**Kick-off: bench meat grinder for butchers and kitchens**

Butchers' shops and large kitchens ask us for an electric meat grinder that stands on the counter, works through the morning's meat and is clean again by noon. We plan 3,000 a year.

**Work**
- 250 kg of boned, chilled beef an hour, in runs of up to 15 minutes with pauses between.
- Runs from a 230 V, 16 A single-phase socket.
- Runs backwards to free sinew.
- The feed tray takes 4 kg of meat. Operators lean on the pusher with up to 200 N.
- Customers keep their trade size 32 cutting sets: plates 100 mm across and 10 mm thick, with a 12.6 mm centre hole and a rim notch for a 5 mm pin; knives 14 mm thick with a 15 mm square hole.

**Place**
- At most 300 mm wide over everything, to stand between other appliances.
- Tray rim at most 520 mm above the counter, so that shorter staff can press down.
- A bowl 350 mm across and 120 mm high stands centred under the outlet.
- At most 35 kg ready to run; staff lift it to clean the counter.

**Safety**
- No feed opening over 52 mm across, and none within 100 mm of the auger.
- If the feed tray is lifted, the motor stops before the way to the auger is open.
- No restart by itself after a power cut.
- A stalled motor switches itself off.

**Cleaning**
- Everything that touches meat comes off without tools, and is washed daily in hot alkaline detergent.
- The rest is wiped, never hosed. Expect fat, juice and drips.

**Money**
- Works cost at most 500 euros, with tooling written off over two years' production.

Processes and suppliers are open. Please come back with a layout, the load cases and a verdict on each point above.

## Design

**What the socket and the bowl decide**

I start with power. A single-phase motor of 1.5 kW, at perhaps 70% efficiency and a power factor of 0.9, draws 1,500 / (230 × 0.7 × 0.9) = 10 A. One of 2.2 kW would draw 15 A before any hard lump arrives, and would weigh more. So I take 1.5 kW at 1,400 rpm, which is 10.2 N m at the motor shaft.

The auger is 80 mm across, with a 40 mm core and a 28 mm pitch at the knife. It sweeps 3,770 mm² × 28 mm = 106 cm³ a turn, before taking off the flight's own thickness. At 165 rpm that is about 1,040 litres an hour, and 250 kg of meat needs less than a quarter of it. The reduction is therefore 8.5:1, and the auger gets 87 N m, or about 85 after gear losses. A stalled motor may give 2.5 times as much, 217 N m.

The bowl sets the height. The nut that holds the plate needs lobes for the hand, and they reach 89 mm from the axis. With the axis 228 mm above the counter they clear 139 mm.

**Where the motor goes**

The motor is 156 mm across. Beside the auger it costs too much width: the tray reaches 123 mm to one side, and on the other the motor must clear the head's 94 mm barrel, so 125 mm between the axes plus 78 mm of motor bring the total to 326 mm. In line with the auger, it lifts 13.5 kg high over narrow feet and leaves the electrics down where drips collect. Low behind the gears, it uses height that the bowl already demands, bolts straight to the floor, and leaves the dry space above it for relay and capacitors.

A belt for 8.5:1 with a 63 mm small pulley needs a 535 mm large one. A single gear pair with an 18-tooth, module 2 pinion needs a wheel 310 mm across, wider than the whole machine may be. Two stages fit: 24:68 teeth at module 1.5, then 18:54 at module 2. The lay shaft sits 25 mm to one side, so that the two centre distances, 69 and 72 mm, fold into the 131.5 mm drop. The second pinion carries 29 N m / 18 mm = 1.6 kN. Over a 26 mm face that is about 100 MPa at the tooth root, and 250 at stall, modest for case-hardened 16MnCr5, which endures some 400. Six 25 mm holes in each wheel save nearly 1 kg between them.

The gears run in 0.9 litres of oil in a die-cast aluminium case. The output shaft has a lip seal with a dust lip. Whatever passes it drips from a weep hole under the hub, outside the housing.

**A head that comes off by hand**

Cast aluminium would make the head lighter, but hot alkaline detergent attacks it. I choose investment-cast 304 for head, auger, hub and nut, and pay in mass. Machining the head from solid would turn most of an expensive bar into chips.

The head's spigot enters a 1:10 tapered socket in the hub, which lets go after a few millimetres and so does not wedge. One hand knob holds it in. Two 8 mm pins, 64 mm apart, stop it turning: the 217 N m of a stall puts 3.4 kN on each, 67 MPa in shear, little for hardened steel.

The auger's tail is a 22.6 mm square in a 23 mm socket, and passes torque only; a bronze bush in the head carries the side load. At stall the square sees 4.81 × 217,000 / 22.6³ = 90 MPa of shear, against about 118 at yield. A nylon washer takes the thrust and is replaced when worn. A pinned stud drives the knife both ways, since a threaded one could unscrew in reverse. Its 12.52 mm pin runs in the plate's centre hole. The plate stands 3 mm proud of the head, so the nut presses on it and not on the head, and the knife can wear.

**Hands and the neck**

The tray floor lies 122 mm above the flights. Over its throat stands a 2.5 mm steel guard with a 51 mm hole for the pusher, and a gap of 32 mm below it for meat. Open all round, that gap would be far wider than 52 mm, so eight 6 mm bars are welded under the guard's edge, and with its leg they leave at most 37 mm clear. They end 2 mm above the floor, so that the leg carries the load. The pusher's collar lands on the guard and its tip stops 9 mm short of the auger. With 200 N on it, the guard spans 185 mm between its leg and the tray wall; the moment of 8.8 N m on 81 × 2.5 mm gives 104 MPa, half of yield.

The tray's spout goes 70 mm down the neck. A magnet on the tray's bracket holds a switch closed under the cover, and I estimate that it opens after 20 to 30 mm of lift. That switch, the motor's thermal cut-out, the stop button and the reversing switch's off position all sit in the coil circuit of one relay, which only the start button can pull in. A power cut drops it too. A 12 A breaker is there to end a stall.

**The housing**

The housing is two folded channels of 1.5 mm 304 with two end panels. A cast or drawn shell would need large tools, and two years' production is only 6,000 machines. Laser and press brake need almost none. The end panels have open slots for the motor's air, and juice running down a panel would go straight in. So a hood of 1 mm 304, 20 mm deep, is welded along its top edge over each panel's slots; it is open below and at the ends. The base runs 83 mm forward as a toe, with its front feet 31 mm ahead of the housing. The pusher's 200 N at 107 mm then tips with 15 N m, and the head with its contents, about 8 kg some 120 mm ahead of the feet, adds 9; the motor alone holds down 33. A scallop 25 mm deep lets the bowl in: its back edge comes to 68 mm, and the floor ends at 58.

The tray is the one large press job. Folded, it would have four corners to weld, grind and scrub.

**Making and assembling**

Shafts and gears are turned, cut, hardened and ground. Bearing seats are bored after casting. The handle is moulded phenolic, and the pusher is two polypropylene mouldings welded into one sealed piece. Motor, bearings, seals, switches, relay, capacitors, feet, knobs and screws are bought.

Wheels and bearings go on their shafts first. The motor with its pinion bolts to the gear cover, both shafts go in together in mesh, and the case closes on two dowels. Hub and oil follow. The drive drops into the base, then come the front panel, the feet and the wired rear panel, and last the cover with its handle and controls. Head, cutting set, tray and pusher go on by hand.

**Against the brief**

- 250 kg/h: to be tested with the guard's bars in place; the swept volume is ample.
- 15-minute runs: to be tested. The motor is an open built-in type rated for intermittent duty, and its supplier must confirm 1.5 kW for 15 minutes on end, as an S3 rating normally counts on ten-minute cycles.
- 230 V, 16 A socket: met; the breaker is 12 A.
- Reverse: met, once the auger has stopped; the switch swaps the ends of the auxiliary winding.
- Tray for 4 kg: met, about 5 litres to the rim for some 3.8 litres of meat.
- 200 N on the pusher: met for the guard; the 1 mm tray floor under its leg is to be tested.
- Size 32 plates and knives: met, with a 100.3 mm recess and 5 mm pin for the plate, a 12.52 mm stud for its 12.6 mm hole, and a 14.5 mm square for the knife's 15 mm one.
- Width: met, 256 mm from tray rim to switch knob.
- Rim height: met, 468 mm at the high rear end.
- Bowl: met, 139 mm under the lobes and 10 mm behind.
- Mass: missed. I estimate 37.9 kg dry and 38.7 with oil. The motor's iron and the stainless head are the price of power and washing. With the head and its contents off for washing, 38.7 − 8 = about 31 kg is left to lift, but the motor, well behind the handle, then pulls the tail down, so that lift must be tried. Whether the phenolic handle bears the full 380 N is still to be worked out. I ask the buyer: may the 35 kg be counted that way, or must 3.7 kg come out of castings and sheet, at a cost still to be worked out?
- Feed openings: distance met, 122 mm; pusher hole met, 51 mm; the gap under the guard met, as the bars split what would be far wider than 52 mm into openings at most √(37² + 32²) = 49 mm across, too narrow for a flat hand. Meat must then be cut smaller, which may cost output.
- Stop on lifting the tray: missed. A plain lift is to be tested on the first sample, but the switch is not coded, so another magnet can defeat it, and so can the tray held tilted with its bracket on the handle. A coded switch and magnet must replace them, set where they meet only with the spout down in the neck; that place has to be worked out.
- No restart after a power cut: met.
- Stall cut-out: to be tested. There is no shear pin. If the knife alone jams, its 8 mm cross pin sees 10.9 kN on each shear face, 216 MPa, and the lay wheel's key would see about 360 MPa on its flank if the press fit took nothing. Annealed 303, the pin's steel, yields in shear at about 120 MPa, so the pin must become a hardened one like the hub's. The key's C45 yields at about 370, so the press fit's share has to be worked out. The breaker must be quick.
- Tool-free washing: met for removal, as hand knobs free the head and the tray with its guard, and the lobed nut frees the cutting set and auger. How the bronze bush and nylon washer stand the hot detergent is to be tested.
- Wiping and drips: to be tested; the end panels have open slots for the motor's air, under hoods. Whether these keep all drips out must be tried, and the motor's heating be tested with the hoods on. Wiping behind them must be tried too: the front hood ends 13.5 mm above the toe's floor, which leaves little room for a cloth.
- 500 euros: not costed. The folded housing and the cast head serve it; the bars, the coded pair and the hoods add to it, and the whole must be costed before release.

The model that follows still lacks the coded pair and the hardened cross pin, and I won't release it without them. The mass waits for the buyer's answer.

design.py (build123d, millimetres) builds the pieces and their assembly, and ends with product, the parts list, where each made piece names the folder of its shop programs. Its other words: bodies: what moves as one, the first standing still; joins: how the copies of a body hold; joints: a tree, each at 0 in the pose drawn; holds_by: the pair that keeps a setting, or hand, or load; loose: taken away before the rest moves; stops: copies that meet at the end of a range; couples: gears, screws, belts and cables; cables: drawn only; order: each copy with the way it comes from, and how far; show: about six seconds of the product at work; comes_out: pulls right out; in_place: wound, tied or threaded where it sits; carries: the load of its use; yearly: how many are made in a year; spec: the ratings, loads, sizes and flows of such a product; tolerances: datums, sizes and fits that matter, by piece. Part 1 of 3:

FILE: design.py
"""Size 32 bench meat grinder. Pieces on a shaft line have z along that line, and their stations are the product's x."""
from functools import cache
from math import acos, atan2, cos, degrees, pi, radians, sin, sqrt, tan

from build123d import *


# Housing
T, BEND_R = 1.5, 1.5  # sheet and its inside bend radius
LENGTH, WIDTH, HEIGHT, COVER_R = 340, 206, 300, 7
FOOT_H, SEAM_Z, SEAM_GAP, BASE_R = 15, 147, 0.3, 3
FLOOR = FOOT_H + T
JOG, JOG_LOW, JOG_HIGH = 6, 77, 92  # the base's walls step out
TOE, SCALLOP = 83, 25
TOE_SIDE = [(0, SEAM_Z), (13, 57), (TOE, 37), (TOE, FOOT_H)]
TOE_RADII = (14, 16)
FEET = [(x, y) for x in (-294, 31) for y in (-84, 84)]
BOLT_INSET, BOLT_LOW, BOLT_HIGH = 14, 111, 185
BOLT_XS = (BOLT_INSET - LENGTH, -BOLT_INSET)
PANEL_INSET, PANEL_GAP = 2, 0.3
FLANGE, FLANGE_LOW, FLANGE_HIGH = 24, 99, 284
TOP_FLANGE, TOP_FLANGE_W, TAPE_W, TAPE_T, TAPE_GAP = 18, 180, 12, 2, 1.3  # the rear panel carries a foam seal over the electrics
LAP_L, LAP_LOW, LAP_HIGH = 284, SEAM_Z - 12, SEAM_Z + 10  # strips close the side seams from inside
CLINCH_HOLE, SIDE_HOLE = 8.75, 8  # the side holes take up the scatter of the bends, under the washers
VENT_W, VENT_L, VENT_Z, VENT_PITCH = 5, 50, 55, 10.5
VENT_YS = [side * (first + k * VENT_PITCH) for side in (-1, 1) for first, count in ((11, 5), (72, 3)) for k in range(count)]
REAR_VENT_Z = 115  # second row, behind the motor's fan
HOOD_T, HOOD_W, HOOD_OUT, HOOD_FLANGE = 1, 200, 20, 8  # hoods keep drips out of the slots
HANDLE_X, HANDLE_SPAN, HANDLE_H, HANDLE_R, HANDLE_W, HANDLE_T = -83, 96, 51, 17, 20, 13.5
INSERT_D, INSERT_L = 7, 12
STRIP_L, STRIP_W, STRIP_T, STRIP_TONGUE = 186, 40, 4, 44  # backs the handle and carries the tray switch

# Controls (x, z on the near side) and what the rear panel carries (y, z)
SWITCH_AT, STOP_AT, START_AT = (-228, 223), (-295, 223), (-268, 223)
SWITCH_PLATE, SWITCH_SCREWS, SWITCH_FRAME, SWITCH_DEEP = 48, 36, 9, 60
BUTTON_D, BUTTON_H, BUTTON_DEEP, BUTTON_TRAVEL = 16, 12, 26, 2
RELAY_AT, RELAY_SCREWS, RELAY_H = (-8, 245), 66, 52
RUN_CAP_AT, START_CAP_AT, CAP_D, CAP_H = (60, 265), (60, 212), 45, 94
GLAND_AT, EARTH_AT, BREAKER_AT, BREAKER_DEEP = (74, 165), (8, 194), (-58, 180), 32
CORD_D, WALL_STUDS = 8.4, [(-270, 125), (-270, 167)]  # earth studs inside the far wall of base and cover

# Interlock: a magnet on the tray's bracket closes a switch under the cover, 50 mm away
SENSOR_AT, SENSOR, SENSOR_SCREWS = (-34, 14), (14, 32, 6.5), 20  # from the handle's middle
MAGNET, MAGNET_DROP = (18, 34, 10), 12

# Reduction gear, (y, z) from the auger's axis
AXIS_Z, MOTOR_HEIGHT = 228, 80
FIRST_MODULE, SECOND_MODULE, BACKLASH = 1.5, 2, 0.1
MOTOR_TEETH, LAY_WHEEL_TEETH, LAY_TEETH, OUTPUT_TEETH = 24, 68, 18, 54  # 8.5:1, 165 rpm
FIRST_CENTRES, SECOND_CENTRES = FIRST_MODULE * (MOTOR_TEETH + LAY_WHEEL_TEETH) / 2, SECOND_MODULE * (LAY_TEETH + OUTPUT_TEETH) / 2
DROP = AXIS_Z - FLOOR - MOTOR_HEIGHT
LAY_DROP = (SECOND_CENTRES**2 - FIRST_CENTRES**2 + DROP**2) / (2 * DROP)
MOTOR, LAY = (0, -DROP), (-sqrt(SECOND_CENTRES**2 - LAY_DROP**2), -LAY_DROP)
OUTPUT_BEARING, TAIL_BEARING, LAY_BEARING = (40, 62, 12), (25, 47, 12), (17, 40, 12)  # 6908, 6005, 6203
PRESS, WHEEL_GRIP, DOWEL_GRIP = 0.01, 0.03, 0.02  # interference of inner rings, wheels and dowels
SEAT_PLAY, SEAT_LEAD = 0.01, 1  # outer rings slide into H7 seats
DOWEL_SLIP, DOWEL_POSITION = 6.03, 0.03  # the case slides onto the cover's dowels
HUB_SEAT, CASE_FRONT, BEARING_FRONT, REAR_BEARINGS, GASKET = -18, -19, -26, -87, 0.5
CASE_JOINT, COVER_BACK, MOTOR_FACE, END_FLOAT = REAR_BEARINGS + GASKET, -104.5, -105.5, 0.5
CASE_R, CASE_WALL, CASE_DRAFT, BOSS_DRAFT, CASE_FLANGE, COVER_FLANGE, EAR_D, EAR_OUT = 60, 4, 1.5, 3, 6, 9, 14, 11
CASE_CORNERS = [(14, 0), (-14, 0), LAY, MOTOR]
OUTPUT_WHEEL_FRONT, OUTPUT_WHEEL_W, OUTPUT_SEAT, OUTPUT_COLLAR, SHAFT_NOSE = -43, 26, 28, 45, 8
SEAL_LAND, SEAL_D, SEAL_W, SEAL_X, SEAL_LEAD = 35, 52, 7, -1, (3, 4)  # DIN 3760 seal, and the 20 degree cone that leads it on
OUTPUT_WHEEL_BACK = OUTPUT_WHEEL_FRONT - OUTPUT_WHEEL_W
LAY_PINION_FRONT, LAY_WHEEL_FRONT, LAY_WHEEL_W, LAY_SEAT, LAY_COLLAR = -42, -71, 15, 20, 23
LAY_WHEEL_BACK = LAY_WHEEL_FRONT - LAY_WHEEL_W
PINION_BACK, PINION_W, PINION_HUB_D, PINION_HUB = -87, 22, 30, 18.5
MOTOR_SHAFT, MOTOR_SHAFT_L, MOTOR_LAND, MOTOR_SEAL = 19, 40, 25, 40  # IEC 80 shaft end
WHEEL_HOLES, WHEEL_HOLE_D, LAY_HOLE_R, OUTPUT_HOLE_R = 6, 25, 32, 33  # they lighten the wheels
OUTPUT_KEY, LAY_KEY, MOTOR_KEY = (8, 7, 25, 4), (6, 6, 14, 3.5), (6, 6, 30, 3.5)  # DIN 6885: width, height, length, depth in the shaft
SPACER_D = 32
MOTOR_D, MOTOR_L = 156, 228  # an open built-in motor with the iron of a 90L, without its fins and cowl; it draws air straight from the rear slots
MOTOR_FLANGE, MOTOR_SPIGOT, MOTOR_PCD = 120, 80, 100  # IEC 80 B14 flange
MOTOR_FEET = [(MOTOR_FACE - x, y) for x in (50, 150) for y in (-62.5, 62.5)]  # feet at IEC 80 spacing, tapped M8
PLUG_AT, PLUG_BOSS = (32, 30), 10  # filler with a breather; 0.9 litres of oil dip the lay pinion 8 mm and reach its bearings
DRAIN_X, DRAIN_PAD, DRAIN_R, DRAIN_HOLE = -74.5, 20, 68, 16  # at the sump's lowest point, over a hole in the base
PANEL_SCREWS = [(-50, 35), (50, 35), (-72, -90), (42, -90)]
PANEL_BOSS, PANEL_TAP, HUB_TAP = 16, 17, 12

# Head
HUB_D, HUB_END, LOCK_X, LOCK_KNOB_D, LOCK_STUD, BEAD = 76, 46, 33, 40, 40, 2.5
HUB_BORE, HUB_TAPER, LOCK_FLOOR, LOCK_RECESS = 52, 1 / 10, 21.5, 9  # the tapered socket can't wedge a tilted head
WEEP_X, WEEP_D = 6, 8  # juice and oil drip out under the hub
TORQUE_PINS, TORQUE_PIN_D, TORQUE_PIN_IN, TORQUE_PIN_OUT, TORQUE_HOLE = [(0, 32), (0, -32)], 8, 16, 8, 8.4  # they keep the head from turning
HUB_FLANGE_D, HUB_FLANGE_T, HUB_PCD, HUB_SPIGOT = 102, 6, 89, OUTPUT_BEARING[1] - 0.06
O_RING_Z, O_RING_W, O_RING_ROOT = -23.5, 2.7, 58.8  # groove for a 58 x 2 ring
SPIGOT_END, SPIGOT_D, BUSH_D, BUSH_L, BUSH_LEAD, TAIL_D = 11, HUB_BORE - 0.08, 36, 45, 1.5, 30
BUSH_SEAT, BUSH_BORE, JOURNAL_D = BUSH_D + 0.07, TAIL_D + 0.06, TAIL_D - 0.07  # pressing closes the bore to size
BARREL_D, BARREL_R, FLARE_X, BAND_X, BAND_D, HEAD_END = 94, 9, 184, 209, 114, 240
NECK_X, NECK_D = 107, 84
NECK_BORE, NECK_H = 77, 142
TRAY_KNOB_H, TRAY_KNOB_BOSS = 134, 48
BORE_D, BORE_END, FLUTES, FLUTE_R, FLUTE_DEPTH = 82, 59, 8, 9, 2.2
CHAMBER_X, CHAMBER_D, RECESS_X, RECESS_D = 212, 93, 230, 100.3
THREAD_D, THREAD_PITCH, THREAD_X, RELIEF_X, RELIEF_D, THREAD_PLAY = 114, 3, 224, 218, 109.6, 0.3
PIN_D, PIN_L, PIN_R, NOTCH_D = 5, 20, 50.5, 5.4  # the plate's pin lies half sunk in the recess's wall
WASHER_D, WASHER_BORE, WASHER_T = 60, TAIL_D + 0.4, 3
DRIVE, DRIVE_CORNERS, DRIVE_PLAY, TAIL_END, TAIL_TIP = 23, 29, 0.4, -18, 19  # square drive with turned corners and a coned tip
SOCKET_L, SOCKET_PILOT, SOCKET_RELIEF_D, SOCKET_RELIEF = 28, 23.5, 29.5, 5  # the broach runs out into the relief
COLLAR_X, COLLAR_D, COLLAR_T = BORE_END + WASHER_T, 80.4, 6
AUGER_D, CORE_D, NOSE_D, PITCH_IN, PITCH_OUT, FLIGHT_TURNS = 80, 30, 40, 56, 28, 3.875
FLANK = [(AUGER_D / 2, 0.05), (CORE_D / 2 + 3, 0.165), (CORE_D / 2 - 0.5, 0.3)]  # radius, and half width as a share of the pitch
PLATE_D, PLATE_T, PLATE_BORE, PLATE_HOLE, PLATE_PROUD = 100, 10, 12.6, 6, 3  # size 32 standard, with the smallest centre hole in the trade
PLATE_RINGS = [(16, 12), (24, 18), (32, 24), (40, 30)]
PLATE_X = HEAD_END + PLATE_PROUD - PLATE_T
KNIFE_D, KNIFE_T, KNIFE_HUB, SQUARE = 90, 14, 28, 14.5  # size 32 standard
BLADE = [(6, 0), (3, 0), (-5, -3), (-4.5, -8), (0, -8)]  # section from the cutting edge: land, relief, back, bevel
STUD_TIP, STUD_LEAD = 23, (3, 1.5)
STUD_D, STUD_L, STUD_PLAY, KNIFE_WEAR = 20, 24, 0.03, 3.5  # the square ends so far short of the plate, for regrinding
CROSS_PIN_D, CROSS_PIN_Z, CROSS_PIN_TURN = 8, -11, 20  # it drives the stud both ways
AUGER_END = PLATE_X - KNIFE_T
FLIGHT_END = AUGER_END - 9
NUT_D, NUT_L, NUT_LIP, NUT_OPENING = 124, 22, 5, 92
NUT_RELIEF = 6
LOBES, LOBE_REACH, LOBE_R, LOBE_TURN = 4, 89, 8, 23

# Tray: its origin lies under the floor, on the neck's axis
TRAY_Z, TRAY_SLOPE, TRAY_T = 390, 3, 1  # it slopes toward the throat
TRAY_L, TRAY_W, TRAY_H, TRAY_SHIFT = 373, 221, 63, -88  # walls at the floor
TRAY_CORNER, TRAY_R, TRAY_DRAFT, RIM_R, RIM_TURN = 45, 18, 5, 3.6, 168
SPOUT_D, SPOUT_WALL, SPOUT_L = 76, 1.5, 90  # it keeps the tray from tilting until the interlock has opened
THROAT_D, SPOUT_SEAT = SPOUT_D - 2 * SPOUT_WALL, TRAY_Z - SPOUT_L - AXIS_Z  # the spout stands on a step in the neck
GUARD_D, GUARD_HOLE, GUARD_Z, GUARD_ARM, GUARD_FLANGE, GUARD_SCREWS, GUARD_SCREW_Z = 132, 51, 36, 44, 16, 25, 45.5
GUARD_T, GUARD_LEG = 2.5, 24
GUARD_BAR_D, GUARD_BAR_R, GUARD_BAR_GAP = 6, 62, 2  # the bars end short of the floor, so that the leg carries the load
BRACKET_W, BRACKET_L, BRACKET_TAB, BRACKET_TAB_W, BRACKET_GAP = 52, 18, 22, 40, 24
BRACKET_FLANGE = 16
HANDLE_TOP = Vector(HANDLE_X - NECK_X, 0, HEIGHT + HANDLE_H - TRAY_Z).rotate(Axis.Y, -TRAY_SLOPE)  # the bracket rests here
BRACKET_X, BRACKET_H = HANDLE_TOP.X, -HANDLE_TOP.Z
GRIP_H, GRIP_TOP, GRIP_ROOT, PUSHER_COLLAR, PUSHER_COLLAR_H = 110, 32, 41, 63, 14
RAM_L, RAM_TOP, RAM_TIP, PUSHER_WALL = 148, 50, 44, 3

CUT = Mode.SUBTRACT
UP = (Align.CENTER, Align.CENTER, Align.MIN)


def polar(r, angle, about=(0, 0)):
    return about[0] + r * cos(radians(angle)), about[1] + r * sin(radians(angle))


def rod(d, z0, z1, mode=Mode.ADD, draft=0):
    """A round feature from z0 to z1; with draft it narrows toward z1."""
    h = abs(z1 - z0)
    with Locations(Location((0, 0, z0), (180 * (z1 < z0), 0, 0))):
        return Cone(d / 2, d / 2 - h * tan(radians(draft)), h, align=UP, mode=mode) if draft else Cylinder(d / 2, h, align=UP, mode=mode)


def drilled(d, z0, z1, tap=0, thread=0, point=140):
    """A blind hole with the drill's point, and its thread."""
    way = 1 if z1 > z0 else -1
    rod(d, z0, z1, CUT)
    with Locations(Location((0, 0, z1), (180 * (way < 0), 0, 0))):
        Cone(d / 2, 0, d / 2 / tan(radians(point / 2)), align=UP, mode=CUT)
    if tap:
        rod(tap, z0, z0 + way * thread, CUT)


def turned(*profile):
    """A solid of revolution from corners (diameter, z) or (diameter, z, radius)."""
    with BuildPart() as part:
        with BuildSketch(Plane.XZ) as half:
            Polygon(*[(p[0] / 2, p[1]) for p in profile], align=None)
            for d, z, r in (p for p in profile if len(p) == 3):
                fillet(half.vertices().sort_by_distance((d / 2, z, 0))[0], r)
        revolve(axis=Axis.Z)
    return part.part


def folded(points, r=BEND_R, t=T):
    """The section of a bent sheet about its middle line."""
    with BuildSketch() as section:
        with BuildLine():
            FilletPolyline(*points, radius=[k + t / 2 for k in r] if isinstance(r, list) else r + t / 2)
        trace(line_width=t)
    return section.sketch


def both_sides(half):
    return half + [(-a, b) for a, b in reversed(half)]


# Housing

BASE_WALL = [((WIDTH - T) / 2, SEAM_Z), ((WIDTH - T) / 2, JOG_HIGH), ((WIDTH - T) / 2 + JOG, JOG_LOW), ((WIDTH - T) / 2 + JOG, FOOT_H + T / 2)]
COVER_WALL = [((WIDTH - T) / 2, SEAM_Z + SEAM_GAP), ((WIDTH - T) / 2, HEIGHT - T / 2)]
SCALLOP_W = WIDTH / 2 + JOG - 12
PANEL_W, PANEL_TOP = WIDTH / 2 - T, HEIGHT - T - TAPE_GAP


def base_side():
    with BuildSketch() as side:
        Polygon((-LENGTH, SEAM_Z), (-LENGTH, FOOT_H), *reversed(TOE_SIDE), align=None)
        for corner, r in zip(TOE_SIDE[1:], TOE_RADII):
            fillet(side.vertices().sort_by_distance((*corner, 0))[0], r)
    return side.sketch


def base_floor_cuts():
    with BuildSketch() as cuts:
        with BuildLine():
            ThreePointArc((TOE, -SCALLOP_W), (TOE - SCALLOP, 0), (TOE, SCALLOP_W))
            Line((TOE, SCALLOP_W), (TOE, -SCALLOP_W))
        make_face()
        with Locations(*FEET):
            Circle(5.5 / 2)
        with Locations(*MOTOR_FEET):
            Circle(9 / 2)
        with Locations((DRAIN_X, 0)):
            Circle(DRAIN_HOLE / 2)
    return cuts.sketch


def make_base():
    with BuildPart() as base:
        with BuildSketch(Plane.YZ.offset(-LENGTH)):
            add(folded(both_sides(BASE_WALL), BASE_R))
        extrude(amount=LENGTH + TOE)
        with BuildSketch(Plane.XZ):
            add(base_side())
            with Locations(*[(x, BOLT_LOW) for x in BOLT_XS]):
                Circle(SIDE_HOLE / 2, mode=CUT)
        extrude(amount=WIDTH, both=True, mode=Mode.INTERSECT)
        with BuildSketch(Plane.XY.offset(FOOT_H)):
            add(base_floor_cuts())
        extrude(amount=T, mode=CUT)
    return base.part


def control_holes():
    with BuildSketch() as holes:
        with Locations(STOP_AT, START_AT):
            Circle(BUTTON_D / 2 + 0.1)
        with Locations(SWITCH_AT):
            Circle(10 / 2)
            with GridLocations(SWITCH_SCREWS, SWITCH_SCREWS, 2, 2):
                Circle(4.5 / 2)
    return holes.sketch


def make_cover():
    with BuildPart() as cover:
        with BuildSketch(Plane.YZ.offset(-LENGTH)):
            add(folded(both_sides(COVER_WALL), COVER_R))
        extrude(amount=LENGTH)
        with BuildSketch(Plane.XZ):
            with Locations(*[(x, BOLT_HIGH) for x in BOLT_XS]):
                Circle(SIDE_HOLE / 2)
        extrude(amount=WIDTH, both=True, mode=CUT)
        with BuildSketch(Plane.XZ):
            add(control_holes())
        extrude(amount=WIDTH, mode=CUT)
        with Locations((HANDLE_X, -HANDLE_SPAN / 2), (HANDLE_X, HANDLE_SPAN / 2)):
            rod(6.6, HEIGHT - T, HEIGHT, CUT)
    return cover.part


def panel_face(front):
    """The flat of an end panel between its flanges, seen from outside."""
    narrow, wide, root = PANEL_W - PANEL_GAP, PANEL_W + JOG - PANEL_GAP, PANEL_W - T - BEND_R
    with BuildSketch() as face:
        Polygon(*both_sides([(wide, FLOOR + PANEL_GAP), (wide, JOG_LOW - 1), (narrow, JOG_HIGH - 1), (narrow, HEIGHT - T - PANEL_GAP)]), align=None)
        fillet(face.vertices().group_by(Axis.Y)[-1], COVER_R)
        fillet(face.vertices().group_by(Axis.Y)[0], BASE_R)
        with Locations(*[(side * (root + FLANGE / 2), (FLANGE_LOW + FLANGE_HIGH) / 2) for side in (-1, 1)]):
            Rectangle(FLANGE, FLANGE_HIGH - FLANGE_LOW, mode=CUT)
        with Locations(*[(side * PANEL_W, z) for side in (-1, 1) for z in (FLANGE_LOW - 1, FLANGE_HIGH + 1)]):
            SlotOverall(10, 2, mode=CUT)  # bend reliefs
        with Locations(*[(y, z) for y in VENT_YS for z in (VENT_Z, REAR_VENT_Z) if z == VENT_Z or not front and abs(y) < 60]):
            SlotOverall(VENT_L, VENT_W, rotation=90, mode=CUT)
        if front:
            holes = [((0, AXIS_Z), HUB_D + 1.2)] + [((y, AXIS_Z + z), 9) for y, z in PANEL_SCREWS]
        else:
            with Locations((0, PANEL_TOP - T - BEND_R)):
                Rectangle(TOP_FLANGE_W, TOP_FLANGE, align=(Align.CENTER, Align.MIN), mode=CUT)
            with Locations(*[(side * (TOP_FLANGE_W / 2 + 1), PANEL_TOP) for side in (-1, 1)]):
                SlotOverall(10, 2, rotation=90, mode=CUT)
            holes = [(GLAND_AT, 16.2), (EARTH_AT, 4.5), (BREAKER_AT, 10.2), (RUN_CAP_AT, 8.5), (START_CAP_AT, 8.5)]
            holes += [((RELAY_AT[0], RELAY_AT[1] + side * RELAY_SCREWS / 2), 4.5) for side in (-1, 1)]
        for (y, z), d in holes:
            with Locations((y if front else -y, z)):
                Circle(d / 2, mode=CUT)
    return face.sketch


def end_panel(front):
    with BuildPart() as panel:
        with BuildSketch():
            add(panel_face(front))
        extrude(amount=-T)
        with BuildSketch(Plane.XZ.offset(-FLANGE_HIGH)):
            for side in (-1, 1):
                add(folded([(side * (PANEL_W - 2 * T - BEND_R), -T / 2), (side * (PANEL_W - T / 2), -T / 2), (side * (PANEL_W - T / 2), -FLANGE)]))
        extrude(amount=FLANGE_HIGH - FLANGE_LOW)
        if not front:
            with BuildSketch(Plane.YZ):
                add(folded([(PANEL_TOP - 2 * T - BEND_R, -T / 2), (PANEL_TOP - T / 2, -T / 2), (PANEL_TOP - T / 2, -TOP_FLANGE)]))
            extrude(amount=TOP_FLANGE_W / 2, both=True)
        with BuildSketch(Plane.YZ):
            with Locations(*[(z, PANEL_INSET - BOLT_INSET) for z in (BOLT_LOW, BOLT_HIGH)]):
                Circle(CLINCH_HOLE / 2)
        extrude(amount=WIDTH, both=True, mode=CUT)
    return panel.part


def make_front_panel():
    return end_panel(True)


def make_rear_panel():
    return end_panel(False)


def vent_hood(row):
    """Covers an end panel's slots up to that row, in the panel's own place; air passes below and at the ends."""
    top, out = row + VENT_L / 2 + 1, HOOD_OUT - HOOD_T / 2
    with BuildPart() as hood:
        with BuildSketch(Plane.YZ):
            add(folded([(top + HOOD_FLANGE, HOOD_T / 2), (top, HOOD_T / 2), (top + HOOD_T - HOOD_OUT, out), (VENT_Z - VENT_L / 2, out)], t=HOOD_T))
        extrude(amount=HOOD_W / 2, both=True)
    return hood.part


def make_front_hood():
    return vent_hood(VENT_Z)


def make_rear_hood():
    return vent_hood(REAR_VENT_Z)


def make_lap_strip():
    with BuildPart() as strip:
        with BuildSketch():
            RectangleRounded(LAP_L, LAP_HIGH - LAP_LOW, 2)
        extrude(amount=T)
    return strip.part

SENSOR_HOLES = [(SENSOR_AT[0], SENSOR_AT[1] + side * SENSOR_SCREWS / 2) for side in (-1, 1)]


def strip_outline():
    with BuildSketch() as outline:
        Rectangle(STRIP_W, STRIP_L)
        with Locations((0, SENSOR_AT[1])):
            Rectangle(STRIP_TONGUE, STRIP_W, align=(Align.MAX, Align.CENTER))
        fillet(outline.vertices(), 4)
        with GridLocations(0, HANDLE_SPAN, 1, 2):
            Circle(6.6 / 2, mode=CUT)
    return outline.sketch


def make_handle_strip():
    with BuildPart() as strip:
        extrude(strip_outline(), STRIP_T)
        with Locations(*SENSOR_HOLES):
            rod(3, 0, STRIP_T, CUT)  # M3 for the tray switch
    return strip.part


def make_handle():
    with BuildPart() as handle:
        with BuildLine(Plane.YZ):
            FilletPolyline(*both_sides([(HANDLE_SPAN / 2, 0), (HANDLE_SPAN / 2, HANDLE_H - HANDLE_T / 2)]), radius=HANDLE_R)
        with BuildSketch(Plane((0, HANDLE_SPAN / 2, 0))) as section:
            w, t = HANDLE_W / 2, HANDLE_T / 2
            Polygon((w, 0.6 - t), (w, t - 0.6), (0, t), (-w, t - 0.6), (-w, 0.6 - t), (0, -t), align=None)  # drafted from the parting
            fillet([v for v in section.vertices() if abs(v.X) > 1], 4.5)
        sweep()
        with Locations((0, -HANDLE_SPAN / 2), (0, HANDLE_SPAN / 2)):
            rod(INSERT_D, 0, INSERT_L, CUT)
    return handle.part


# Reduction gear

def on_rim(corner, angle):
    """An ear's place: at a corner of the case, or a share of the way to the next, and out at that angle."""
    here, ahead = (Vector(CASE_CORNERS[(int(corner) + k) % len(CASE_CORNERS)]) for k in (0, 1))
    return polar(CASE_R + EAR_OUT, angle, tuple(here + (ahead - here) * (corner % 1)))


EARS = [on_rim(*at) for at in ((0, -6), (0, 52), (1, 128), (1.55, 170), (2.06, 202), (3, 202), (3, 247), (3, 293), (3, 345), (3.42, -6))]  # closest under the oil
DOWELS = [on_rim(1, 165), on_rim(3.17, -6)]

HUB_SCREWS = [polar(HUB_PCD / 2, 45 + 90 * k) for k in range(4)]
MOTOR_SCREWS = [polar(MOTOR_PCD / 2, 45 + 90 * k, MOTOR) for k in range(4)]
DRAIN = Plane((0, MOTOR[1] - DRAIN_R + (DRAIN_X - CASE_JOINT) * tan(radians(CASE_DRAFT)), DRAIN_X), z_dir=(0, -1, 0)).location
COVER_SEATS = [(at, d + SEAT_PLAY, REAR_BEARINGS - w - END_FLOAT) for at, (_, d, w) in (((0, 0), TAIL_BEARING), (LAY, LAY_BEARING))]


def case_outline(r):
    with BuildSketch() as outline:
        Polygon(*CASE_CORNERS, align=None)
        offset(amount=r)
    return outline.sketch


@cache
def joint_outline():
    with BuildSketch() as outline:
        add(case_outline(CASE_R + CASE_WALL + 1))
        with Locations(*EARS, *DOWELS):
            Circle(EAR_D / 2)
        offset(amount=6)
        offset(amount=-6)  # blends the ears into the wall
    return outline.sketch


def dish(r, z0, z1, corner):
    """The drafted inside or outside of the gear case or its cover."""
    with BuildPart() as part:
        with BuildSketch(Plane.XY.offset(z0)):
            add(case_outline(r))
        extrude(amount=z1 - z0, taper=CASE_DRAFT)
        fillet(part.edges().group_by(Axis.Z)[-1 if z1 > z0 else 0], corner)
    return part.part


def boss(d, z0, z1):
    """A drafted boss that is d across at its top, z1."""
    rod(d + 2 * abs(z1 - z0) * tan(radians(BOSS_DRAFT)), z0, z1, draft=BOSS_DRAFT)


def boss_roots(part, z):
    return [e for e in part.edges().filter_by(GeomType.CIRCLE) if e.is_closed and abs(e.center().Z - z) < 1e-3 and e.is_interior]


def bearing_seat(d, mouth, floor):
    rod(d, mouth, floor, CUT)
    rod(d + 2 * SEAT_LEAD, mouth, mouth + (2 if floor > mouth else -2) * SEAT_LEAD, CUT, 45)


def drain_pad():
    with BuildPart() as pad:
        with BuildSketch(Plane.XY.offset(CASE_JOINT)):
            with Locations((0, MOTOR[1] - DRAIN_R)):
                RectangleRounded(DRAIN_PAD, 4 * CASE_WALL, 2, align=(Align.CENTER, Align.MIN))
        extrude(amount=2 * (DRAIN_X - CASE_JOINT), taper=CASE_DRAFT)
    return pad.part


def make_gear_case():
    inside, face = CASE_FRONT - CASE_WALL, -PANEL_INSET - T
    with BuildPart() as case:
        add(dish(CASE_R + CASE_WALL, CASE_JOINT, CASE_FRONT, 2 + CASE_WALL))
        with BuildSketch(Plane.XY.offset(CASE_JOINT)):
            add(joint_outline())
        extrude(amount=CASE_FLANGE, taper=CASE_DRAFT)
        add(drain_pad())
        add(dish(CASE_R, CASE_JOINT, inside, 2), mode=CUT)
        boss(HUB_FLANGE_D + 1, CASE_FRONT, HUB_SEAT)
        boss(OUTPUT_BEARING[1] + 2 * CASE_WALL, inside, BEARING_FRONT - OUTPUT_BEARING[2])
        bearing_seat(OUTPUT_BEARING[1] + SEAT_PLAY, BEARING_FRONT - OUTPUT_BEARING[2], HUB_SEAT)
        rod(OUTPUT_BEARING[1] + 2, HUB_SEAT, HUB_SEAT - 2, CUT, 45)  # lead-in for the O-ring
        with Locations(LAY):
            boss(LAY_BEARING[1] + 2 * CASE_WALL, inside, BEARING_FRONT - LAY_BEARING[2])
            bearing_seat(LAY_BEARING[1] + SEAT_PLAY, BEARING_FRONT - LAY_BEARING[2], BEARING_FRONT)
            rod(LAY_BEARING[1] - 6, BEARING_FRONT, inside, CUT, BOSS_DRAFT)
        with Locations(*HUB_SCREWS):
            boss(12, inside, HUB_SEAT - HUB_TAP - 7)
            drilled(5, HUB_SEAT, HUB_SEAT - HUB_TAP - 3, 6, HUB_TAP)
        with Locations(*PANEL_SCREWS):
            boss(PANEL_BOSS, inside, face)
            boss(10, inside, face - PANEL_TAP - 7)
            drilled(6.8, face, face - PANEL_TAP - 3, 8, PANEL_TAP)
        fillet(boss_roots(case, inside), 0.8)
        for places, d in ((EARS, 6.6), (DOWELS, DOWEL_SLIP)):
            with Locations(*places):
                rod(d, CASE_JOINT, CASE_JOINT + CASE_FLANGE, CUT)
        with Locations(DRAIN):
            rod(10, 1, -12, CUT)  # M10 x 1
    return case.part


def make_gear_cover():
    inside = COVER_BACK + CASE_WALL
    with BuildPart() as cover:
        add(dish(CASE_R + CASE_WALL, REAR_BEARINGS, COVER_BACK, 2 + CASE_WALL))
        with BuildSketch(Plane.XY.offset(REAR_BEARINGS)):
            add(joint_outline())
        extrude(amount=-COVER_FLANGE, taper=CASE_DRAFT)
        add(dish(CASE_R, REAR_BEARINGS, inside, 2), mode=CUT)
        with Locations(PLUG_AT):
            boss(18, COVER_BACK, MOTOR_FACE)
            boss(17, inside, MOTOR_FACE + PLUG_BOSS)
            rod(10, MOTOR_FACE, MOTOR_FACE + PLUG_BOSS, CUT)
        for at, d, _ in COVER_SEATS:
            with Locations(at):
                boss(d + 2 * CASE_WALL, inside, REAR_BEARINGS)
        fillet(boss_roots(cover, inside), 1.5)
        for at, d, floor in COVER_SEATS:
            with Locations(at):
                bearing_seat(d, REAR_BEARINGS, floor)
                rod(d - 6, floor, inside, CUT, BOSS_DRAFT)
        with Locations(MOTOR):
            boss(MOTOR_FLANGE + 1, inside, MOTOR_FACE)
            rod(MOTOR_SPIGOT, inside, MOTOR_FACE, CUT)
        with Locations(*MOTOR_SCREWS):
            rod(6.6, inside, MOTOR_FACE, CUT)
        for places, d in ((EARS, 6), (DOWELS, 6 - DOWEL_GRIP)):  # the ears are tapped M6
            with Locations(*places):
                rod(d, REAR_BEARINGS, REAR_BEARINGS - COVER_FLANGE, CUT)
    return cover.part


def make_gasket():
    with BuildPart() as gasket:
        with BuildSketch():
            add(joint_outline())
            add(case_outline(CASE_R), mode=CUT)
            with Locations(*EARS, *DOWELS):
                Circle(6.6 / 2, mode=CUT)
        extrude(amount=GASKET)
    return gasket.part


def gear_outline(module, teeth):
    """Involute spur teeth, 20 degrees, with one tooth on x."""
    pitch = module * teeth / 2
    base, tip, root = pitch * cos(radians(20)), pitch + module, pitch - 1.25 * module
    start = max(base, root + 0.35 * module)

    def half(r):
        a = acos(base / r)
        return degrees((pi * module / 2 - BACKLASH) / (2 * pitch) + tan(radians(20)) - radians(20) - tan(a) + a)

    radii = [start + (tip - start) * k / 4 for k in range(5)]
    foot = half(start) + degrees(0.25 * module / root)
    flank = [Edge.make_spline([Vector(polar(r, half(r))) for r in radii]), Edge.make_tangent_arc(polar(start, half(start)), Vector(polar(-1, half(start))), polar(root, foot))]
    arcs = [Edge.make_three_point_arc(*[polar(r, a) for a in (a0, (a0 + a1) / 2, a1)]) for r, a0, a1 in ((tip, -half(tip), half(tip)), (root, foot, 360 / teeth - foot))]
    tooth = flank + [e.mirror(Plane.XZ) for e in flank] + arcs
    return Face(Wire([e.rotate(Axis.Z, 360 * k / teeth) for k in range(teeth) for e in tooth]))


def keyway_top(bore, key):
    return bore / 2 + key[1] - key[3] + 0.3


def chamfered_bore(d, z0, z1):
    return [(d + 1, z0), (d, z0 + 0.5), (d, z1 - 0.5), (d + 1, z1)]


def wheel_holes(r):
    return [polar(r, (k + 0.5) * 360 / WHEEL_HOLES) for k in range(WHEEL_HOLES)]


def gear(module, teeth, width, bore, key, hub=0, holes=()):
    with BuildPart() as wheel:
        with BuildSketch():
            add(gear_outline(module, teeth))
            for at in holes:
                with Locations(at):
                    Circle(WHEEL_HOLE_D / 2, mode=CUT)
        extrude(amount=width)
        if hub:
            rod(PINION_HUB_D, 0, -hub)
        add(turned((0, -hub), *chamfered_bore(bore, -hub, width), (0, width)), mode=CUT)
        with Locations((0, 0, -hub)):
            Box(keyway_top(bore, key), key[0], hub + width, align=(Align.MIN, Align.CENTER, Align.MIN), mode=CUT)
    return wheel.part


def make_motor_pinion():
    return gear(FIRST_MODULE, MOTOR_TEETH, PINION_W, MOTOR_SHAFT, MOTOR_KEY, hub=PINION_HUB)


def make_lay_wheel():
    return gear(FIRST_MODULE, LAY_WHEEL_TEETH, LAY_WHEEL_W, LAY_SEAT, LAY_KEY, holes=wheel_holes(LAY_HOLE_R))


def make_output_wheel():
    return gear(SECOND_MODULE, OUTPUT_TEETH, OUTPUT_WHEEL_W, OUTPUT_SEAT, OUTPUT_KEY, holes=wheel_holes(OUTPUT_HOLE_R))


def key_seat(d, key, z):
    return Plane((d / 2 - key[3], 0, z), x_dir=(0, 0, 1), z_dir=(1, 0, 0)).location


def make_key(key):
    with BuildPart() as part:
        with BuildSketch():
            SlotOverall(key[2], key[0])
        extrude(amount=key[1])
    return part.part


def stepped(steps, z0, nose=(2, 1)):
    """The outline of a shaft from (diameter, end) steps, chamfered at both ends."""
    ends = [z0] + [z for _, z in steps]
    corners = [p for (d, z), start in zip(steps, ends) for p in ((d, start), (d, z))]
    (d0, _), (d1, z1) = corners[0], corners[-1]
    return [(d0 - 2, z0), (d0, z0 + 1), *corners[1:-1], (d1, z1 - nose[1]), (d1 - nose[0], z1)]


SHAFT_BACK = REAR_BEARINGS - LAY_BEARING[2]
LAY_STEPS = [(LAY_BEARING[0] + PRESS, LAY_WHEEL_BACK + 0.3), (LAY_SEAT + WHEEL_GRIP, LAY_WHEEL_FRONT), (SECOND_MODULE * (LAY_TEETH + 2), LAY_PINION_FRONT),
             (LAY_COLLAR, BEARING_FRONT - LAY_BEARING[2]), (LAY_BEARING[0] + PRESS, BEARING_FRONT)]
OUTPUT_STEPS = [(TAIL_BEARING[0] + PRESS, OUTPUT_WHEEL_BACK + 0.3), (OUTPUT_SEAT + WHEEL_GRIP, OUTPUT_WHEEL_FRONT),
                (OUTPUT_COLLAR, BEARING_FRONT - OUTPUT_BEARING[2]), (OUTPUT_BEARING[0] + PRESS, BEARING_FRONT), (SEAL_LAND, SHAFT_NOSE)]
LAY_KEY_Z, OUTPUT_KEY_Z, MOTOR_KEY_Z = LAY_WHEEL_FRONT - LAY_WHEEL_W / 2, OUTPUT_WHEEL_FRONT - OUTPUT_WHEEL_W / 2, MOTOR_FACE + MOTOR_SHAFT_L / 2


def make_lay_shaft():
    with BuildPart() as shaft:
        add(turned((0, SHAFT_BACK), *stepped(LAY_STEPS, SHAFT_BACK), (0, BEARING_FRONT)))
        with BuildSketch(Plane.XY.offset(LAY_WHEEL_FRONT)):
            Circle(SECOND_MODULE * LAY_TEETH)
            add(gear_outline(SECOND_MODULE, LAY_TEETH), mode=CUT)
        extrude(amount=LAY_PINION_FRONT - LAY_WHEEL_FRONT, mode=CUT)
        add(key_seat(LAY_SEAT, LAY_KEY, LAY_KEY_Z) * make_key(LAY_KEY), mode=CUT)
    return shaft.part


def drive_outline(play):
    with BuildSketch() as outline:
        Rectangle(DRIVE - play, DRIVE - play)
        Circle((DRIVE_CORNERS - play) / 2, mode=Mode.INTERSECT)
    return outline.sketch


SOCKET_FLOOR = SHAFT_NOSE - SOCKET_L - SOCKET_RELIEF
SOCKET_MOUTH = [(SOCKET_RELIEF_D, SHAFT_NOSE), (SOCKET_PILOT, SHAFT_NOSE - (SOCKET_RELIEF_D - SOCKET_PILOT) / 2)]


def make_output_shaft():
    with BuildPart() as shaft:
        add(turned((0, SHAFT_BACK), *stepped(OUTPUT_STEPS, SHAFT_BACK, SEAL_LEAD), *SOCKET_MOUTH, (0, SOCKET_MOUTH[1][1])))
        drilled(SOCKET_PILOT, SHAFT_NOSE, SOCKET_FLOOR - 1)
        rod(SOCKET_RELIEF_D, SOCKET_FLOOR, SOCKET_FLOOR + SOCKET_RELIEF, CUT)
        with BuildSketch(Plane.XY.offset(SHAFT_NOSE)):
            add(drive_outline(0))
        extrude(amount=-SOCKET_L, mode=CUT)
        add(key_seat(OUTPUT_SEAT, OUTPUT_KEY, OUTPUT_KEY_Z) * make_key(OUTPUT_KEY), mode=CUT)
    return shaft.part


def ring(d, bore, h, edge=0):
    with BuildPart() as part:
        rod(d, 0, h)
        rod(bore, 0, h, CUT)
        if edge:
            chamfer(part.edges().filter_by(GeomType.CIRCLE), edge)
    return part.part


def make_spacer():
    return ring(SPACER_D, TAIL_BEARING[0] + 0.2, OUTPUT_WHEEL_BACK - REAR_BEARINGS)


# Head

def tapered(d, x):
    """A point of the head's taper, which is d across at the hub's face."""
    return d - HUB_TAPER * (HUB_END - x), x


HUB_SOCKET = [(HUB_BORE + 1, HUB_END), tapered(HUB_BORE, HUB_END - 0.5), tapered(HUB_BORE, SEAL_X)]
SEAL_SEAT = [(SEAL_D + 1, BEARING_FRONT), (SEAL_D + 1, SEAL_X - SEAL_W - 2), (SEAL_D, SEAL_X - SEAL_W - 0.5), (SEAL_D, SEAL_X)]
SPIGOT = [tapered(SPIGOT_D - 3, SPIGOT_END), tapered(SPIGOT_D, SPIGOT_END + 1.5), (SPIGOT_D, HUB_END)]


def make_hub():
    spigot, flange = HUB_SPIGOT, HUB_SEAT + HUB_FLANGE_T
    with BuildPart() as hub:
        add(turned((spigot - 1, BEARING_FRONT), (spigot, BEARING_FRONT + 1), (spigot, HUB_SEAT), (HUB_FLANGE_D, HUB_SEAT), (HUB_FLANGE_D, flange),
                   (HUB_D, flange, 1), (HUB_D, HUB_END - 1), (HUB_D - 2, HUB_END), *HUB_SOCKET, *reversed(SEAL_SEAT)))
        with Locations((0, 0, O_RING_Z)):
            add(ring(spigot + 1, O_RING_ROOT, O_RING_W), mode=CUT)
        with Locations(*HUB_SCREWS):
            rod(6.6, HUB_SEAT, flange, CUT)
        with Locations(Plane.YZ * Pos(0, LOCK_X)):
            rod(8, 0, HUB_D, CUT)  # M8 for the lock knob
        with Locations(Plane.XZ * Pos(0, WEEP_X)):
            rod(WEEP_D, 0, HUB_D, CUT)
        with Locations(*TORQUE_PINS):
            drilled(TORQUE_PIN_D - DOWEL_GRIP, HUB_END, HUB_END - TORQUE_PIN_IN - 1, point=118)
    return hub.part


NECK = Plane((0, 0, NECK_X), x_dir=(0, 0, -1), z_dir=(0, 1, 0)).location
TRAY_KNOB_SEAT = Pos(0, TRAY_KNOB_H, NECK_X)


def head_bore():
    """The fluted bore and the knife's chamber."""
    with BuildPart() as bore:
        with BuildSketch(Plane.XY.offset(BORE_END)):
            Circle(BORE_D / 2)
        extrude(amount=HEAD_END - BORE_END)
        with BuildSketch(Plane.XY.offset(COLLAR_X + COLLAR_T)):
            with PolarLocations(BORE_D / 2 + FLUTE_DEPTH - FLUTE_R, FLUTES, start_angle=180 / FLUTES):
                Circle(FLUTE_R)
        extrude(amount=HEAD_END - COLLAR_X - COLLAR_T)
        add(turned((0, CHAMBER_X - 8), (BORE_D - 2, CHAMBER_X - 8), (CHAMBER_D, CHAMBER_X), (CHAMBER_D, HEAD_END), (0, HEAD_END)))
    return bore.part


def make_head():
    with BuildPart() as head:
        add(turned((0, SPIGOT_END), *SPIGOT, (BARREL_D, HUB_END, BARREL_R), (BARREL_D, FLARE_X, 50), (BAND_D - 2, BAND_X),
                   (BAND_D, BAND_X), (BAND_D, RELIEF_X), (RELIEF_D, RELIEF_X), (RELIEF_D, THREAD_X), (THREAD_D, THREAD_X), (THREAD_D, HEAD_END - 2), (THREAD_D - 4, HEAD_END), (0, HEAD_END)))
        with Locations(NECK):
            rod(NECK_D, 0, NECK_H)
        fillet([e for e in head.edges() if e.geom_type == GeomType.BSPLINE], 3)
        with Locations(TRAY_KNOB_SEAT):
            rod(14, 0, -TRAY_KNOB_BOSS)
            rod(6, 0, -TRAY_KNOB_BOSS, CUT)  # M6 for the tray's knob
        with Locations(NECK):
            rod(THROAT_D, 0, NECK_H, CUT)
            rod(NECK_BORE, SPOUT_SEAT, NECK_H, CUT)
        add(head_bore(), mode=CUT)
        rod(RECESS_D, RECESS_X, HEAD_END, CUT)
        rod(BUSH_D, SPIGOT_END, BORE_END, CUT)
        with Locations(Plane.YZ * Pos(0, LOCK_X)):
            rod(LOCK_RECESS, LOCK_FLOOR, HUB_BORE, CUT)
        with Locations(*TORQUE_PINS):
            drilled(TORQUE_HOLE, HUB_END, HUB_END + TORQUE_PIN_OUT + 0.5, point=118)
        with Locations((0, PIN_R)):
            drilled(PIN_D, HEAD_END, HEAD_END - PIN_L, point=118)
    return head.part


def make_bush():
    return turned((BUSH_BORE, 0), (BUSH_SEAT, 0), (BUSH_SEAT, BUSH_L - 1.5), (BUSH_D - 1, BUSH_L), (BUSH_BORE + 2 * BUSH_LEAD, BUSH_L), (BUSH_BORE, BUSH_L - BUSH_LEAD))


def make_thrust_washer():
    return ring(WASHER_D, WASHER_BORE, WASHER_T)


def flight(turn):
    """Station and pitch of the left-hand flight after so many turns; the pitch shortens toward the knife."""
    pitch = PITCH_IN + (PITCH_OUT - PITCH_IN) * turn / FLIGHT_TURNS
    return FLIGHT_END - (FLIGHT_TURNS - turn) * (pitch + PITCH_OUT) / 2, pitch


TAIL_SQUARE_END = SHAFT_NOSE + 2
TAIL = [(TAIL_TIP, TAIL_END), (DRIVE_CORNERS - DRIVE_PLAY, TAIL_END + 5), (DRIVE_CORNERS - DRIVE_PLAY, TAIL_SQUARE_END + 0.5), (JOURNAL_D, TAIL_SQUARE_END + 3), (JOURNAL_D, COLLAR_X)]
CROSS_PIN = Pos(0, 0, AUGER_END + CROSS_PIN_Z) * Rot(0, 0, CROSS_PIN_TURN) * Plane.YZ.location


def square_flats(across, z0, z1):
    with BuildPart() as waste:
        with BuildSketch(Plane.XY.offset(z0)):
            Circle(across)
            Rectangle(across, across, mode=CUT)
        extrude(amount=z1 - z0)
    return waste.part


def auger_core():
    """It thickens toward the knife."""
    return turned((0, COLLAR_X), (CORE_D, COLLAR_X), (NOSE_D, AUGER_END), (0, AUGER_END))

def make_auger():
    sections = round(12 * FLIGHT_TURNS)
    with BuildPart() as auger:
        for turn in (FLIGHT_TURNS * k / sections for k in range(sections + 1)):
            z, pitch = flight(turn)
            with BuildSketch(Pos(0, 0, z) * Rot(90, -360 * turn, 0)):
                with BuildLine():
                    flanks = [Bezier(*[(r, side * share * pitch) for r, share in FLANK]) for side in (1, -1)]
                    for end in (0, 1):
                        Line(flanks[0] @ end, flanks[1] @ end)
                make_face()
        loft()
        split(bisect_by=Plane.XY.offset(COLLAR_X + COLLAR_T / 2))
        split(bisect_by=Plane.XY.offset(AUGER_END - 0.2), keep=Keep.BOTTOM)
        add(auger_core())
        add(turned((0, TAIL_END), *TAIL, (COLLAR_D, COLLAR_X), (COLLAR_D, COLLAR_X + COLLAR_T), (0, COLLAR_X + COLLAR_T)))
        add(square_flats(DRIVE - DRIVE_PLAY, TAIL_END, TAIL_SQUARE_END), mode=CUT)
        drilled(STUD_D - 1, AUGER_END, AUGER_END - STUD_L - 2)
        rod(STUD_D, AUGER_END, AUGER_END - STUD_L - 1, CUT)
        with Locations(CROSS_PIN):
            rod(CROSS_PIN_D, -NOSE_D / 2 - 1, NOSE_D / 2 + 1, CUT)
    return auger.part


STUD_SQUARE, STUD_END, STUD_PIN, STUD_SHANK = KNIFE_T - KNIFE_WEAR, KNIFE_T + STUD_TIP, PLATE_BORE - 0.08, STUD_D - STUD_PLAY
STUD_STEPS, STUD_SHOULDER, STUD_HOLE = [(STUD_SHANK, STUD_SQUARE), (STUD_PIN, STUD_END)], -0.5, CROSS_PIN_D + 0.1  # the knife bears on the auger's nose

def make_knife_stud():
    with BuildPart() as stud:
        add(turned((0, -STUD_L), *stepped(STUD_STEPS, -STUD_L, STUD_LEAD), (0, STUD_END)))
        add(square_flats(SQUARE, STUD_SHOULDER, STUD_SQUARE), mode=CUT)
        with Locations(Plane.YZ * Pos(0, CROSS_PIN_Z)):
            rod(STUD_HOLE, -STUD_D, STUD_D, CUT)
    return stud.part


def make_knife():
    with BuildPart() as knife:
        for k in range(4):
            with BuildSketch(Plane.YZ.rotated((0, 0, 90 * k))):
                Polygon(*BLADE, align=None)
            extrude(amount=KNIFE_D / 2)
        rod(KNIFE_D, 0, -KNIFE_T, Mode.INTERSECT)
        rod(KNIFE_HUB, 0, -KNIFE_T)
        with BuildSketch():
            RectangleRounded(SQUARE + 0.5, SQUARE + 0.5, 1)
        extrude(amount=-KNIFE_T, mode=CUT)
    return knife.part


def make_plate():
    with BuildPart() as plate:
        with BuildSketch():
            Circle(PLATE_D / 2)
            Circle(PLATE_BORE / 2, mode=CUT)
            for r, count in PLATE_RINGS:
                with PolarLocations(r, count):
                    Circle(PLATE_HOLE / 2, mode=CUT)
            with Locations((0, PIN_R)):
                Circle(NOTCH_D / 2, mode=CUT)
        extrude(amount=PLATE_T)
    return plate.part


def make_ring_nut():
    with BuildPart() as nut:
        with BuildSketch():
            with BuildLine():
                tips = [polar(LOBE_REACH - LOBE_R, 360 * k / LOBES) for k in range(LOBES)]
                for k, tip in enumerate(tips):
                    a = 360 * k / LOBES
                    lobe = CenterArc(tip, LOBE_R, a - 72, 144)
                    ThreePointArc(lobe @ 1, polar(NUT_D / 2 - 7, a + 180 / LOBES), polar(LOBE_R, a + 360 / LOBES - 72, tips[(k + 1) % LOBES]))
            make_face()
        extrude(amount=NUT_LIP)
        add(turned((0, -NUT_L), (NUT_D, -NUT_L, 1), (NUT_D, NUT_LIP, 2), (0, NUT_LIP)))
        add(turned((0, -NUT_L), (THREAD_D + 2, -NUT_L), (THREAD_D, 1 - NUT_L), (THREAD_D, -NUT_RELIEF), (THREAD_D + 0.6, -NUT_RELIEF), (THREAD_D + 0.6, 0), (NUT_OPENING, 0),
                   (NUT_OPENING, NUT_LIP - 2), (NUT_OPENING + 4, NUT_LIP), (0, NUT_LIP)), mode=CUT)
    return nut.part


# Tray

def tray_wall(z):
    """Half the tray's width inside, at height z."""
    return TRAY_W / 2 + (z - TRAY_T / 2) * tan(radians(TRAY_DRAFT)) - TRAY_T / 2 / cos(radians(TRAY_DRAFT))


def tray_shell():
    """Floor, walls and rolled rim."""
    flat, rise = TRAY_R + 4, TRAY_H - TRAY_T / 2 - RIM_R * (1 - sin(radians(TRAY_DRAFT))) - TRAY_T / 2
    with BuildPart() as shell:
        with BuildSketch() as floor:
            with Locations((TRAY_SHIFT, 0)):
                RectangleRounded(TRAY_L - 2 * flat, TRAY_W - 2 * flat, TRAY_CORNER - flat)
        extrude(amount=TRAY_T)
        with BuildSketch(Plane.YZ.offset(TRAY_SHIFT)):
            with BuildLine():
                wall = FilletPolyline((TRAY_W / 2 - flat, TRAY_T / 2), (TRAY_W / 2, TRAY_T / 2), (TRAY_W / 2 + rise * tan(radians(TRAY_DRAFT)), TRAY_T / 2 + rise), radius=TRAY_R)
                rim = JernArc(wall @ 1, wall % 1, RIM_R, -RIM_TURN)
                Line(rim @ 1, rim @ 1 + (rim % 1) * 2)
            trace(line_width=TRAY_T)
            with Locations(rim @ 1 + rim % 1):
                Rectangle(RIM_R, RIM_R, align=(Align.CENTER, Align.MAX), mode=CUT)  # the edge is trimmed level
        sweep(path=floor.sketch.wire())
    return shell.part


GUARD_SEATS = [Plane((x, tray_wall(GUARD_SCREW_Z), GUARD_SCREW_Z), x_dir=(1, 0, 0), z_dir=(0, *polar(1, -TRAY_DRAFT))).location for x in (-GUARD_SCREWS / 2, GUARD_SCREWS / 2)]


def make_tray():
    with BuildPart() as tray:
        add(tray_shell())
        rod(THROAT_D, 0, TRAY_T, CUT)
        with Locations(*GUARD_SEATS):
            rod(4.5, -1, 2, CUT)
    return tray.part


def make_spout():
    with BuildPart() as spout:
        with Locations((0, 0, -SPOUT_L)):
            add(ring(SPOUT_D, THROAT_D, 2 * SPOUT_L))
        split(bisect_by=Plane.XY.rotated((0, TRAY_SLOPE, 0)), keep=Keep.BOTTOM)
    return spout.part


def guard_corner(z):
    return tray_wall(z) - GUARD_T / 2 / cos(radians(TRAY_DRAFT)), z


GUARD_MIDDLE = (0, GUARD_Z - GUARD_T / 2)
GUARD_LINE = [(-GUARD_D / 2 - 6, TRAY_T), (-GUARD_D / 2 - 6, GUARD_MIDDLE[1]), guard_corner(GUARD_MIDDLE[1]), guard_corner(GUARD_Z + GUARD_FLANGE)]


def make_guard():
    with BuildPart() as guard:
        for line, width in ((GUARD_LINE[:2] + [GUARD_MIDDLE], GUARD_LEG), ([GUARD_MIDDLE] + GUARD_LINE[2:], GUARD_ARM)):
            with BuildSketch(Plane.YZ):
                add(folded(line, GUARD_T, GUARD_T))
            extrude(amount=width / 2, both=True)
        rod(GUARD_D, GUARD_Z - GUARD_T, GUARD_Z)
        rod(GUARD_HOLE, GUARD_Z - GUARD_T, GUARD_Z, CUT)
        with Locations(*GUARD_SEATS):
            rod(4.5, -GUARD_T - 1, 1, CUT)
    return guard.part


GUARD_BARS = [polar(GUARD_BAR_R, 40 * k - 90) for k in range(1, 9)]  # the leg stands in the ninth place
GUARD_BAR_L = GUARD_Z - GUARD_T - TRAY_T - GUARD_BAR_GAP


def make_guard_bar():
    return turned((0, 0), (GUARD_BAR_D, 0), (GUARD_BAR_D, -GUARD_BAR_L, 1), (0, -GUARD_BAR_L))


BRACKET_HAT = both_sides([(BRACKET_W / 2 + BRACKET_FLANGE, -T / 2), ((BRACKET_W - T) / 2, -T / 2), ((BRACKET_W - T) / 2, T / 2 - BRACKET_H)])
BRACKET_FORK = both_sides([((BRACKET_GAP + T) / 2, -BRACKET_H - BRACKET_TAB), ((BRACKET_GAP + T) / 2, T / 2 - BRACKET_H)])


MAGNET_SEAT = Plane((-BRACKET_GAP / 2, SENSOR_AT[1], -BRACKET_H - MAGNET_DROP), x_dir=(0, 0, 1), z_dir=(-1, 0, 0)).location


def make_tray_bracket():
    with BuildPart() as bracket:
        with BuildSketch(Plane.XZ):
            add(folded(BRACKET_FORK))
        extrude(amount=BRACKET_TAB_W / 2, both=True)
        fillet(bracket.edges().filter_by(Axis.X).group_by(Axis.Z)[0], 4)
        with BuildSketch(Plane.YZ):
            add(folded(BRACKET_HAT))
        extrude(amount=BRACKET_L / 2, both=True)
        with Locations(MAGNET_SEAT):
            rod(4, 0, T, CUT)  # for the magnet's clinch stud
    return bracket.part


RAM_FLANGE = PUSHER_COLLAR - 2 * PUSHER_WALL
WELD_SEAT = [(RAM_FLANGE, 0), (RAM_FLANGE - 0.3, PUSHER_WALL)]  # the ram's flange is welded into the collar
GRIP_ROOM = [*WELD_SEAT, (RAM_FLANGE - 1, PUSHER_COLLAR_H - PUSHER_WALL, 2),
             (GRIP_ROOT - 2 * PUSHER_WALL, PUSHER_COLLAR_H - PUSHER_WALL, 8), (GRIP_TOP - 2 * PUSHER_WALL, GRIP_H - PUSHER_WALL, 3), (0, GRIP_H - PUSHER_WALL)]
RAM_ROOM = [(RAM_TOP - 2 * PUSHER_WALL, PUSHER_WALL), (RAM_TIP - 2 * PUSHER_WALL, PUSHER_WALL - RAM_L, 2), (0, PUSHER_WALL - RAM_L)]


def make_pusher_grip():
    return turned(*GRIP_ROOM, (0, GRIP_H), (GRIP_TOP, GRIP_H, 6), (GRIP_ROOT, PUSHER_COLLAR_H, 5), (PUSHER_COLLAR - 1, PUSHER_COLLAR_H, 5), (PUSHER_COLLAR, 0))


def make_pusher_ram():
    return turned(*RAM_ROOM, (0, -RAM_L), (RAM_TIP, -RAM_L, 5), (RAM_TOP, 0), *WELD_SEAT)
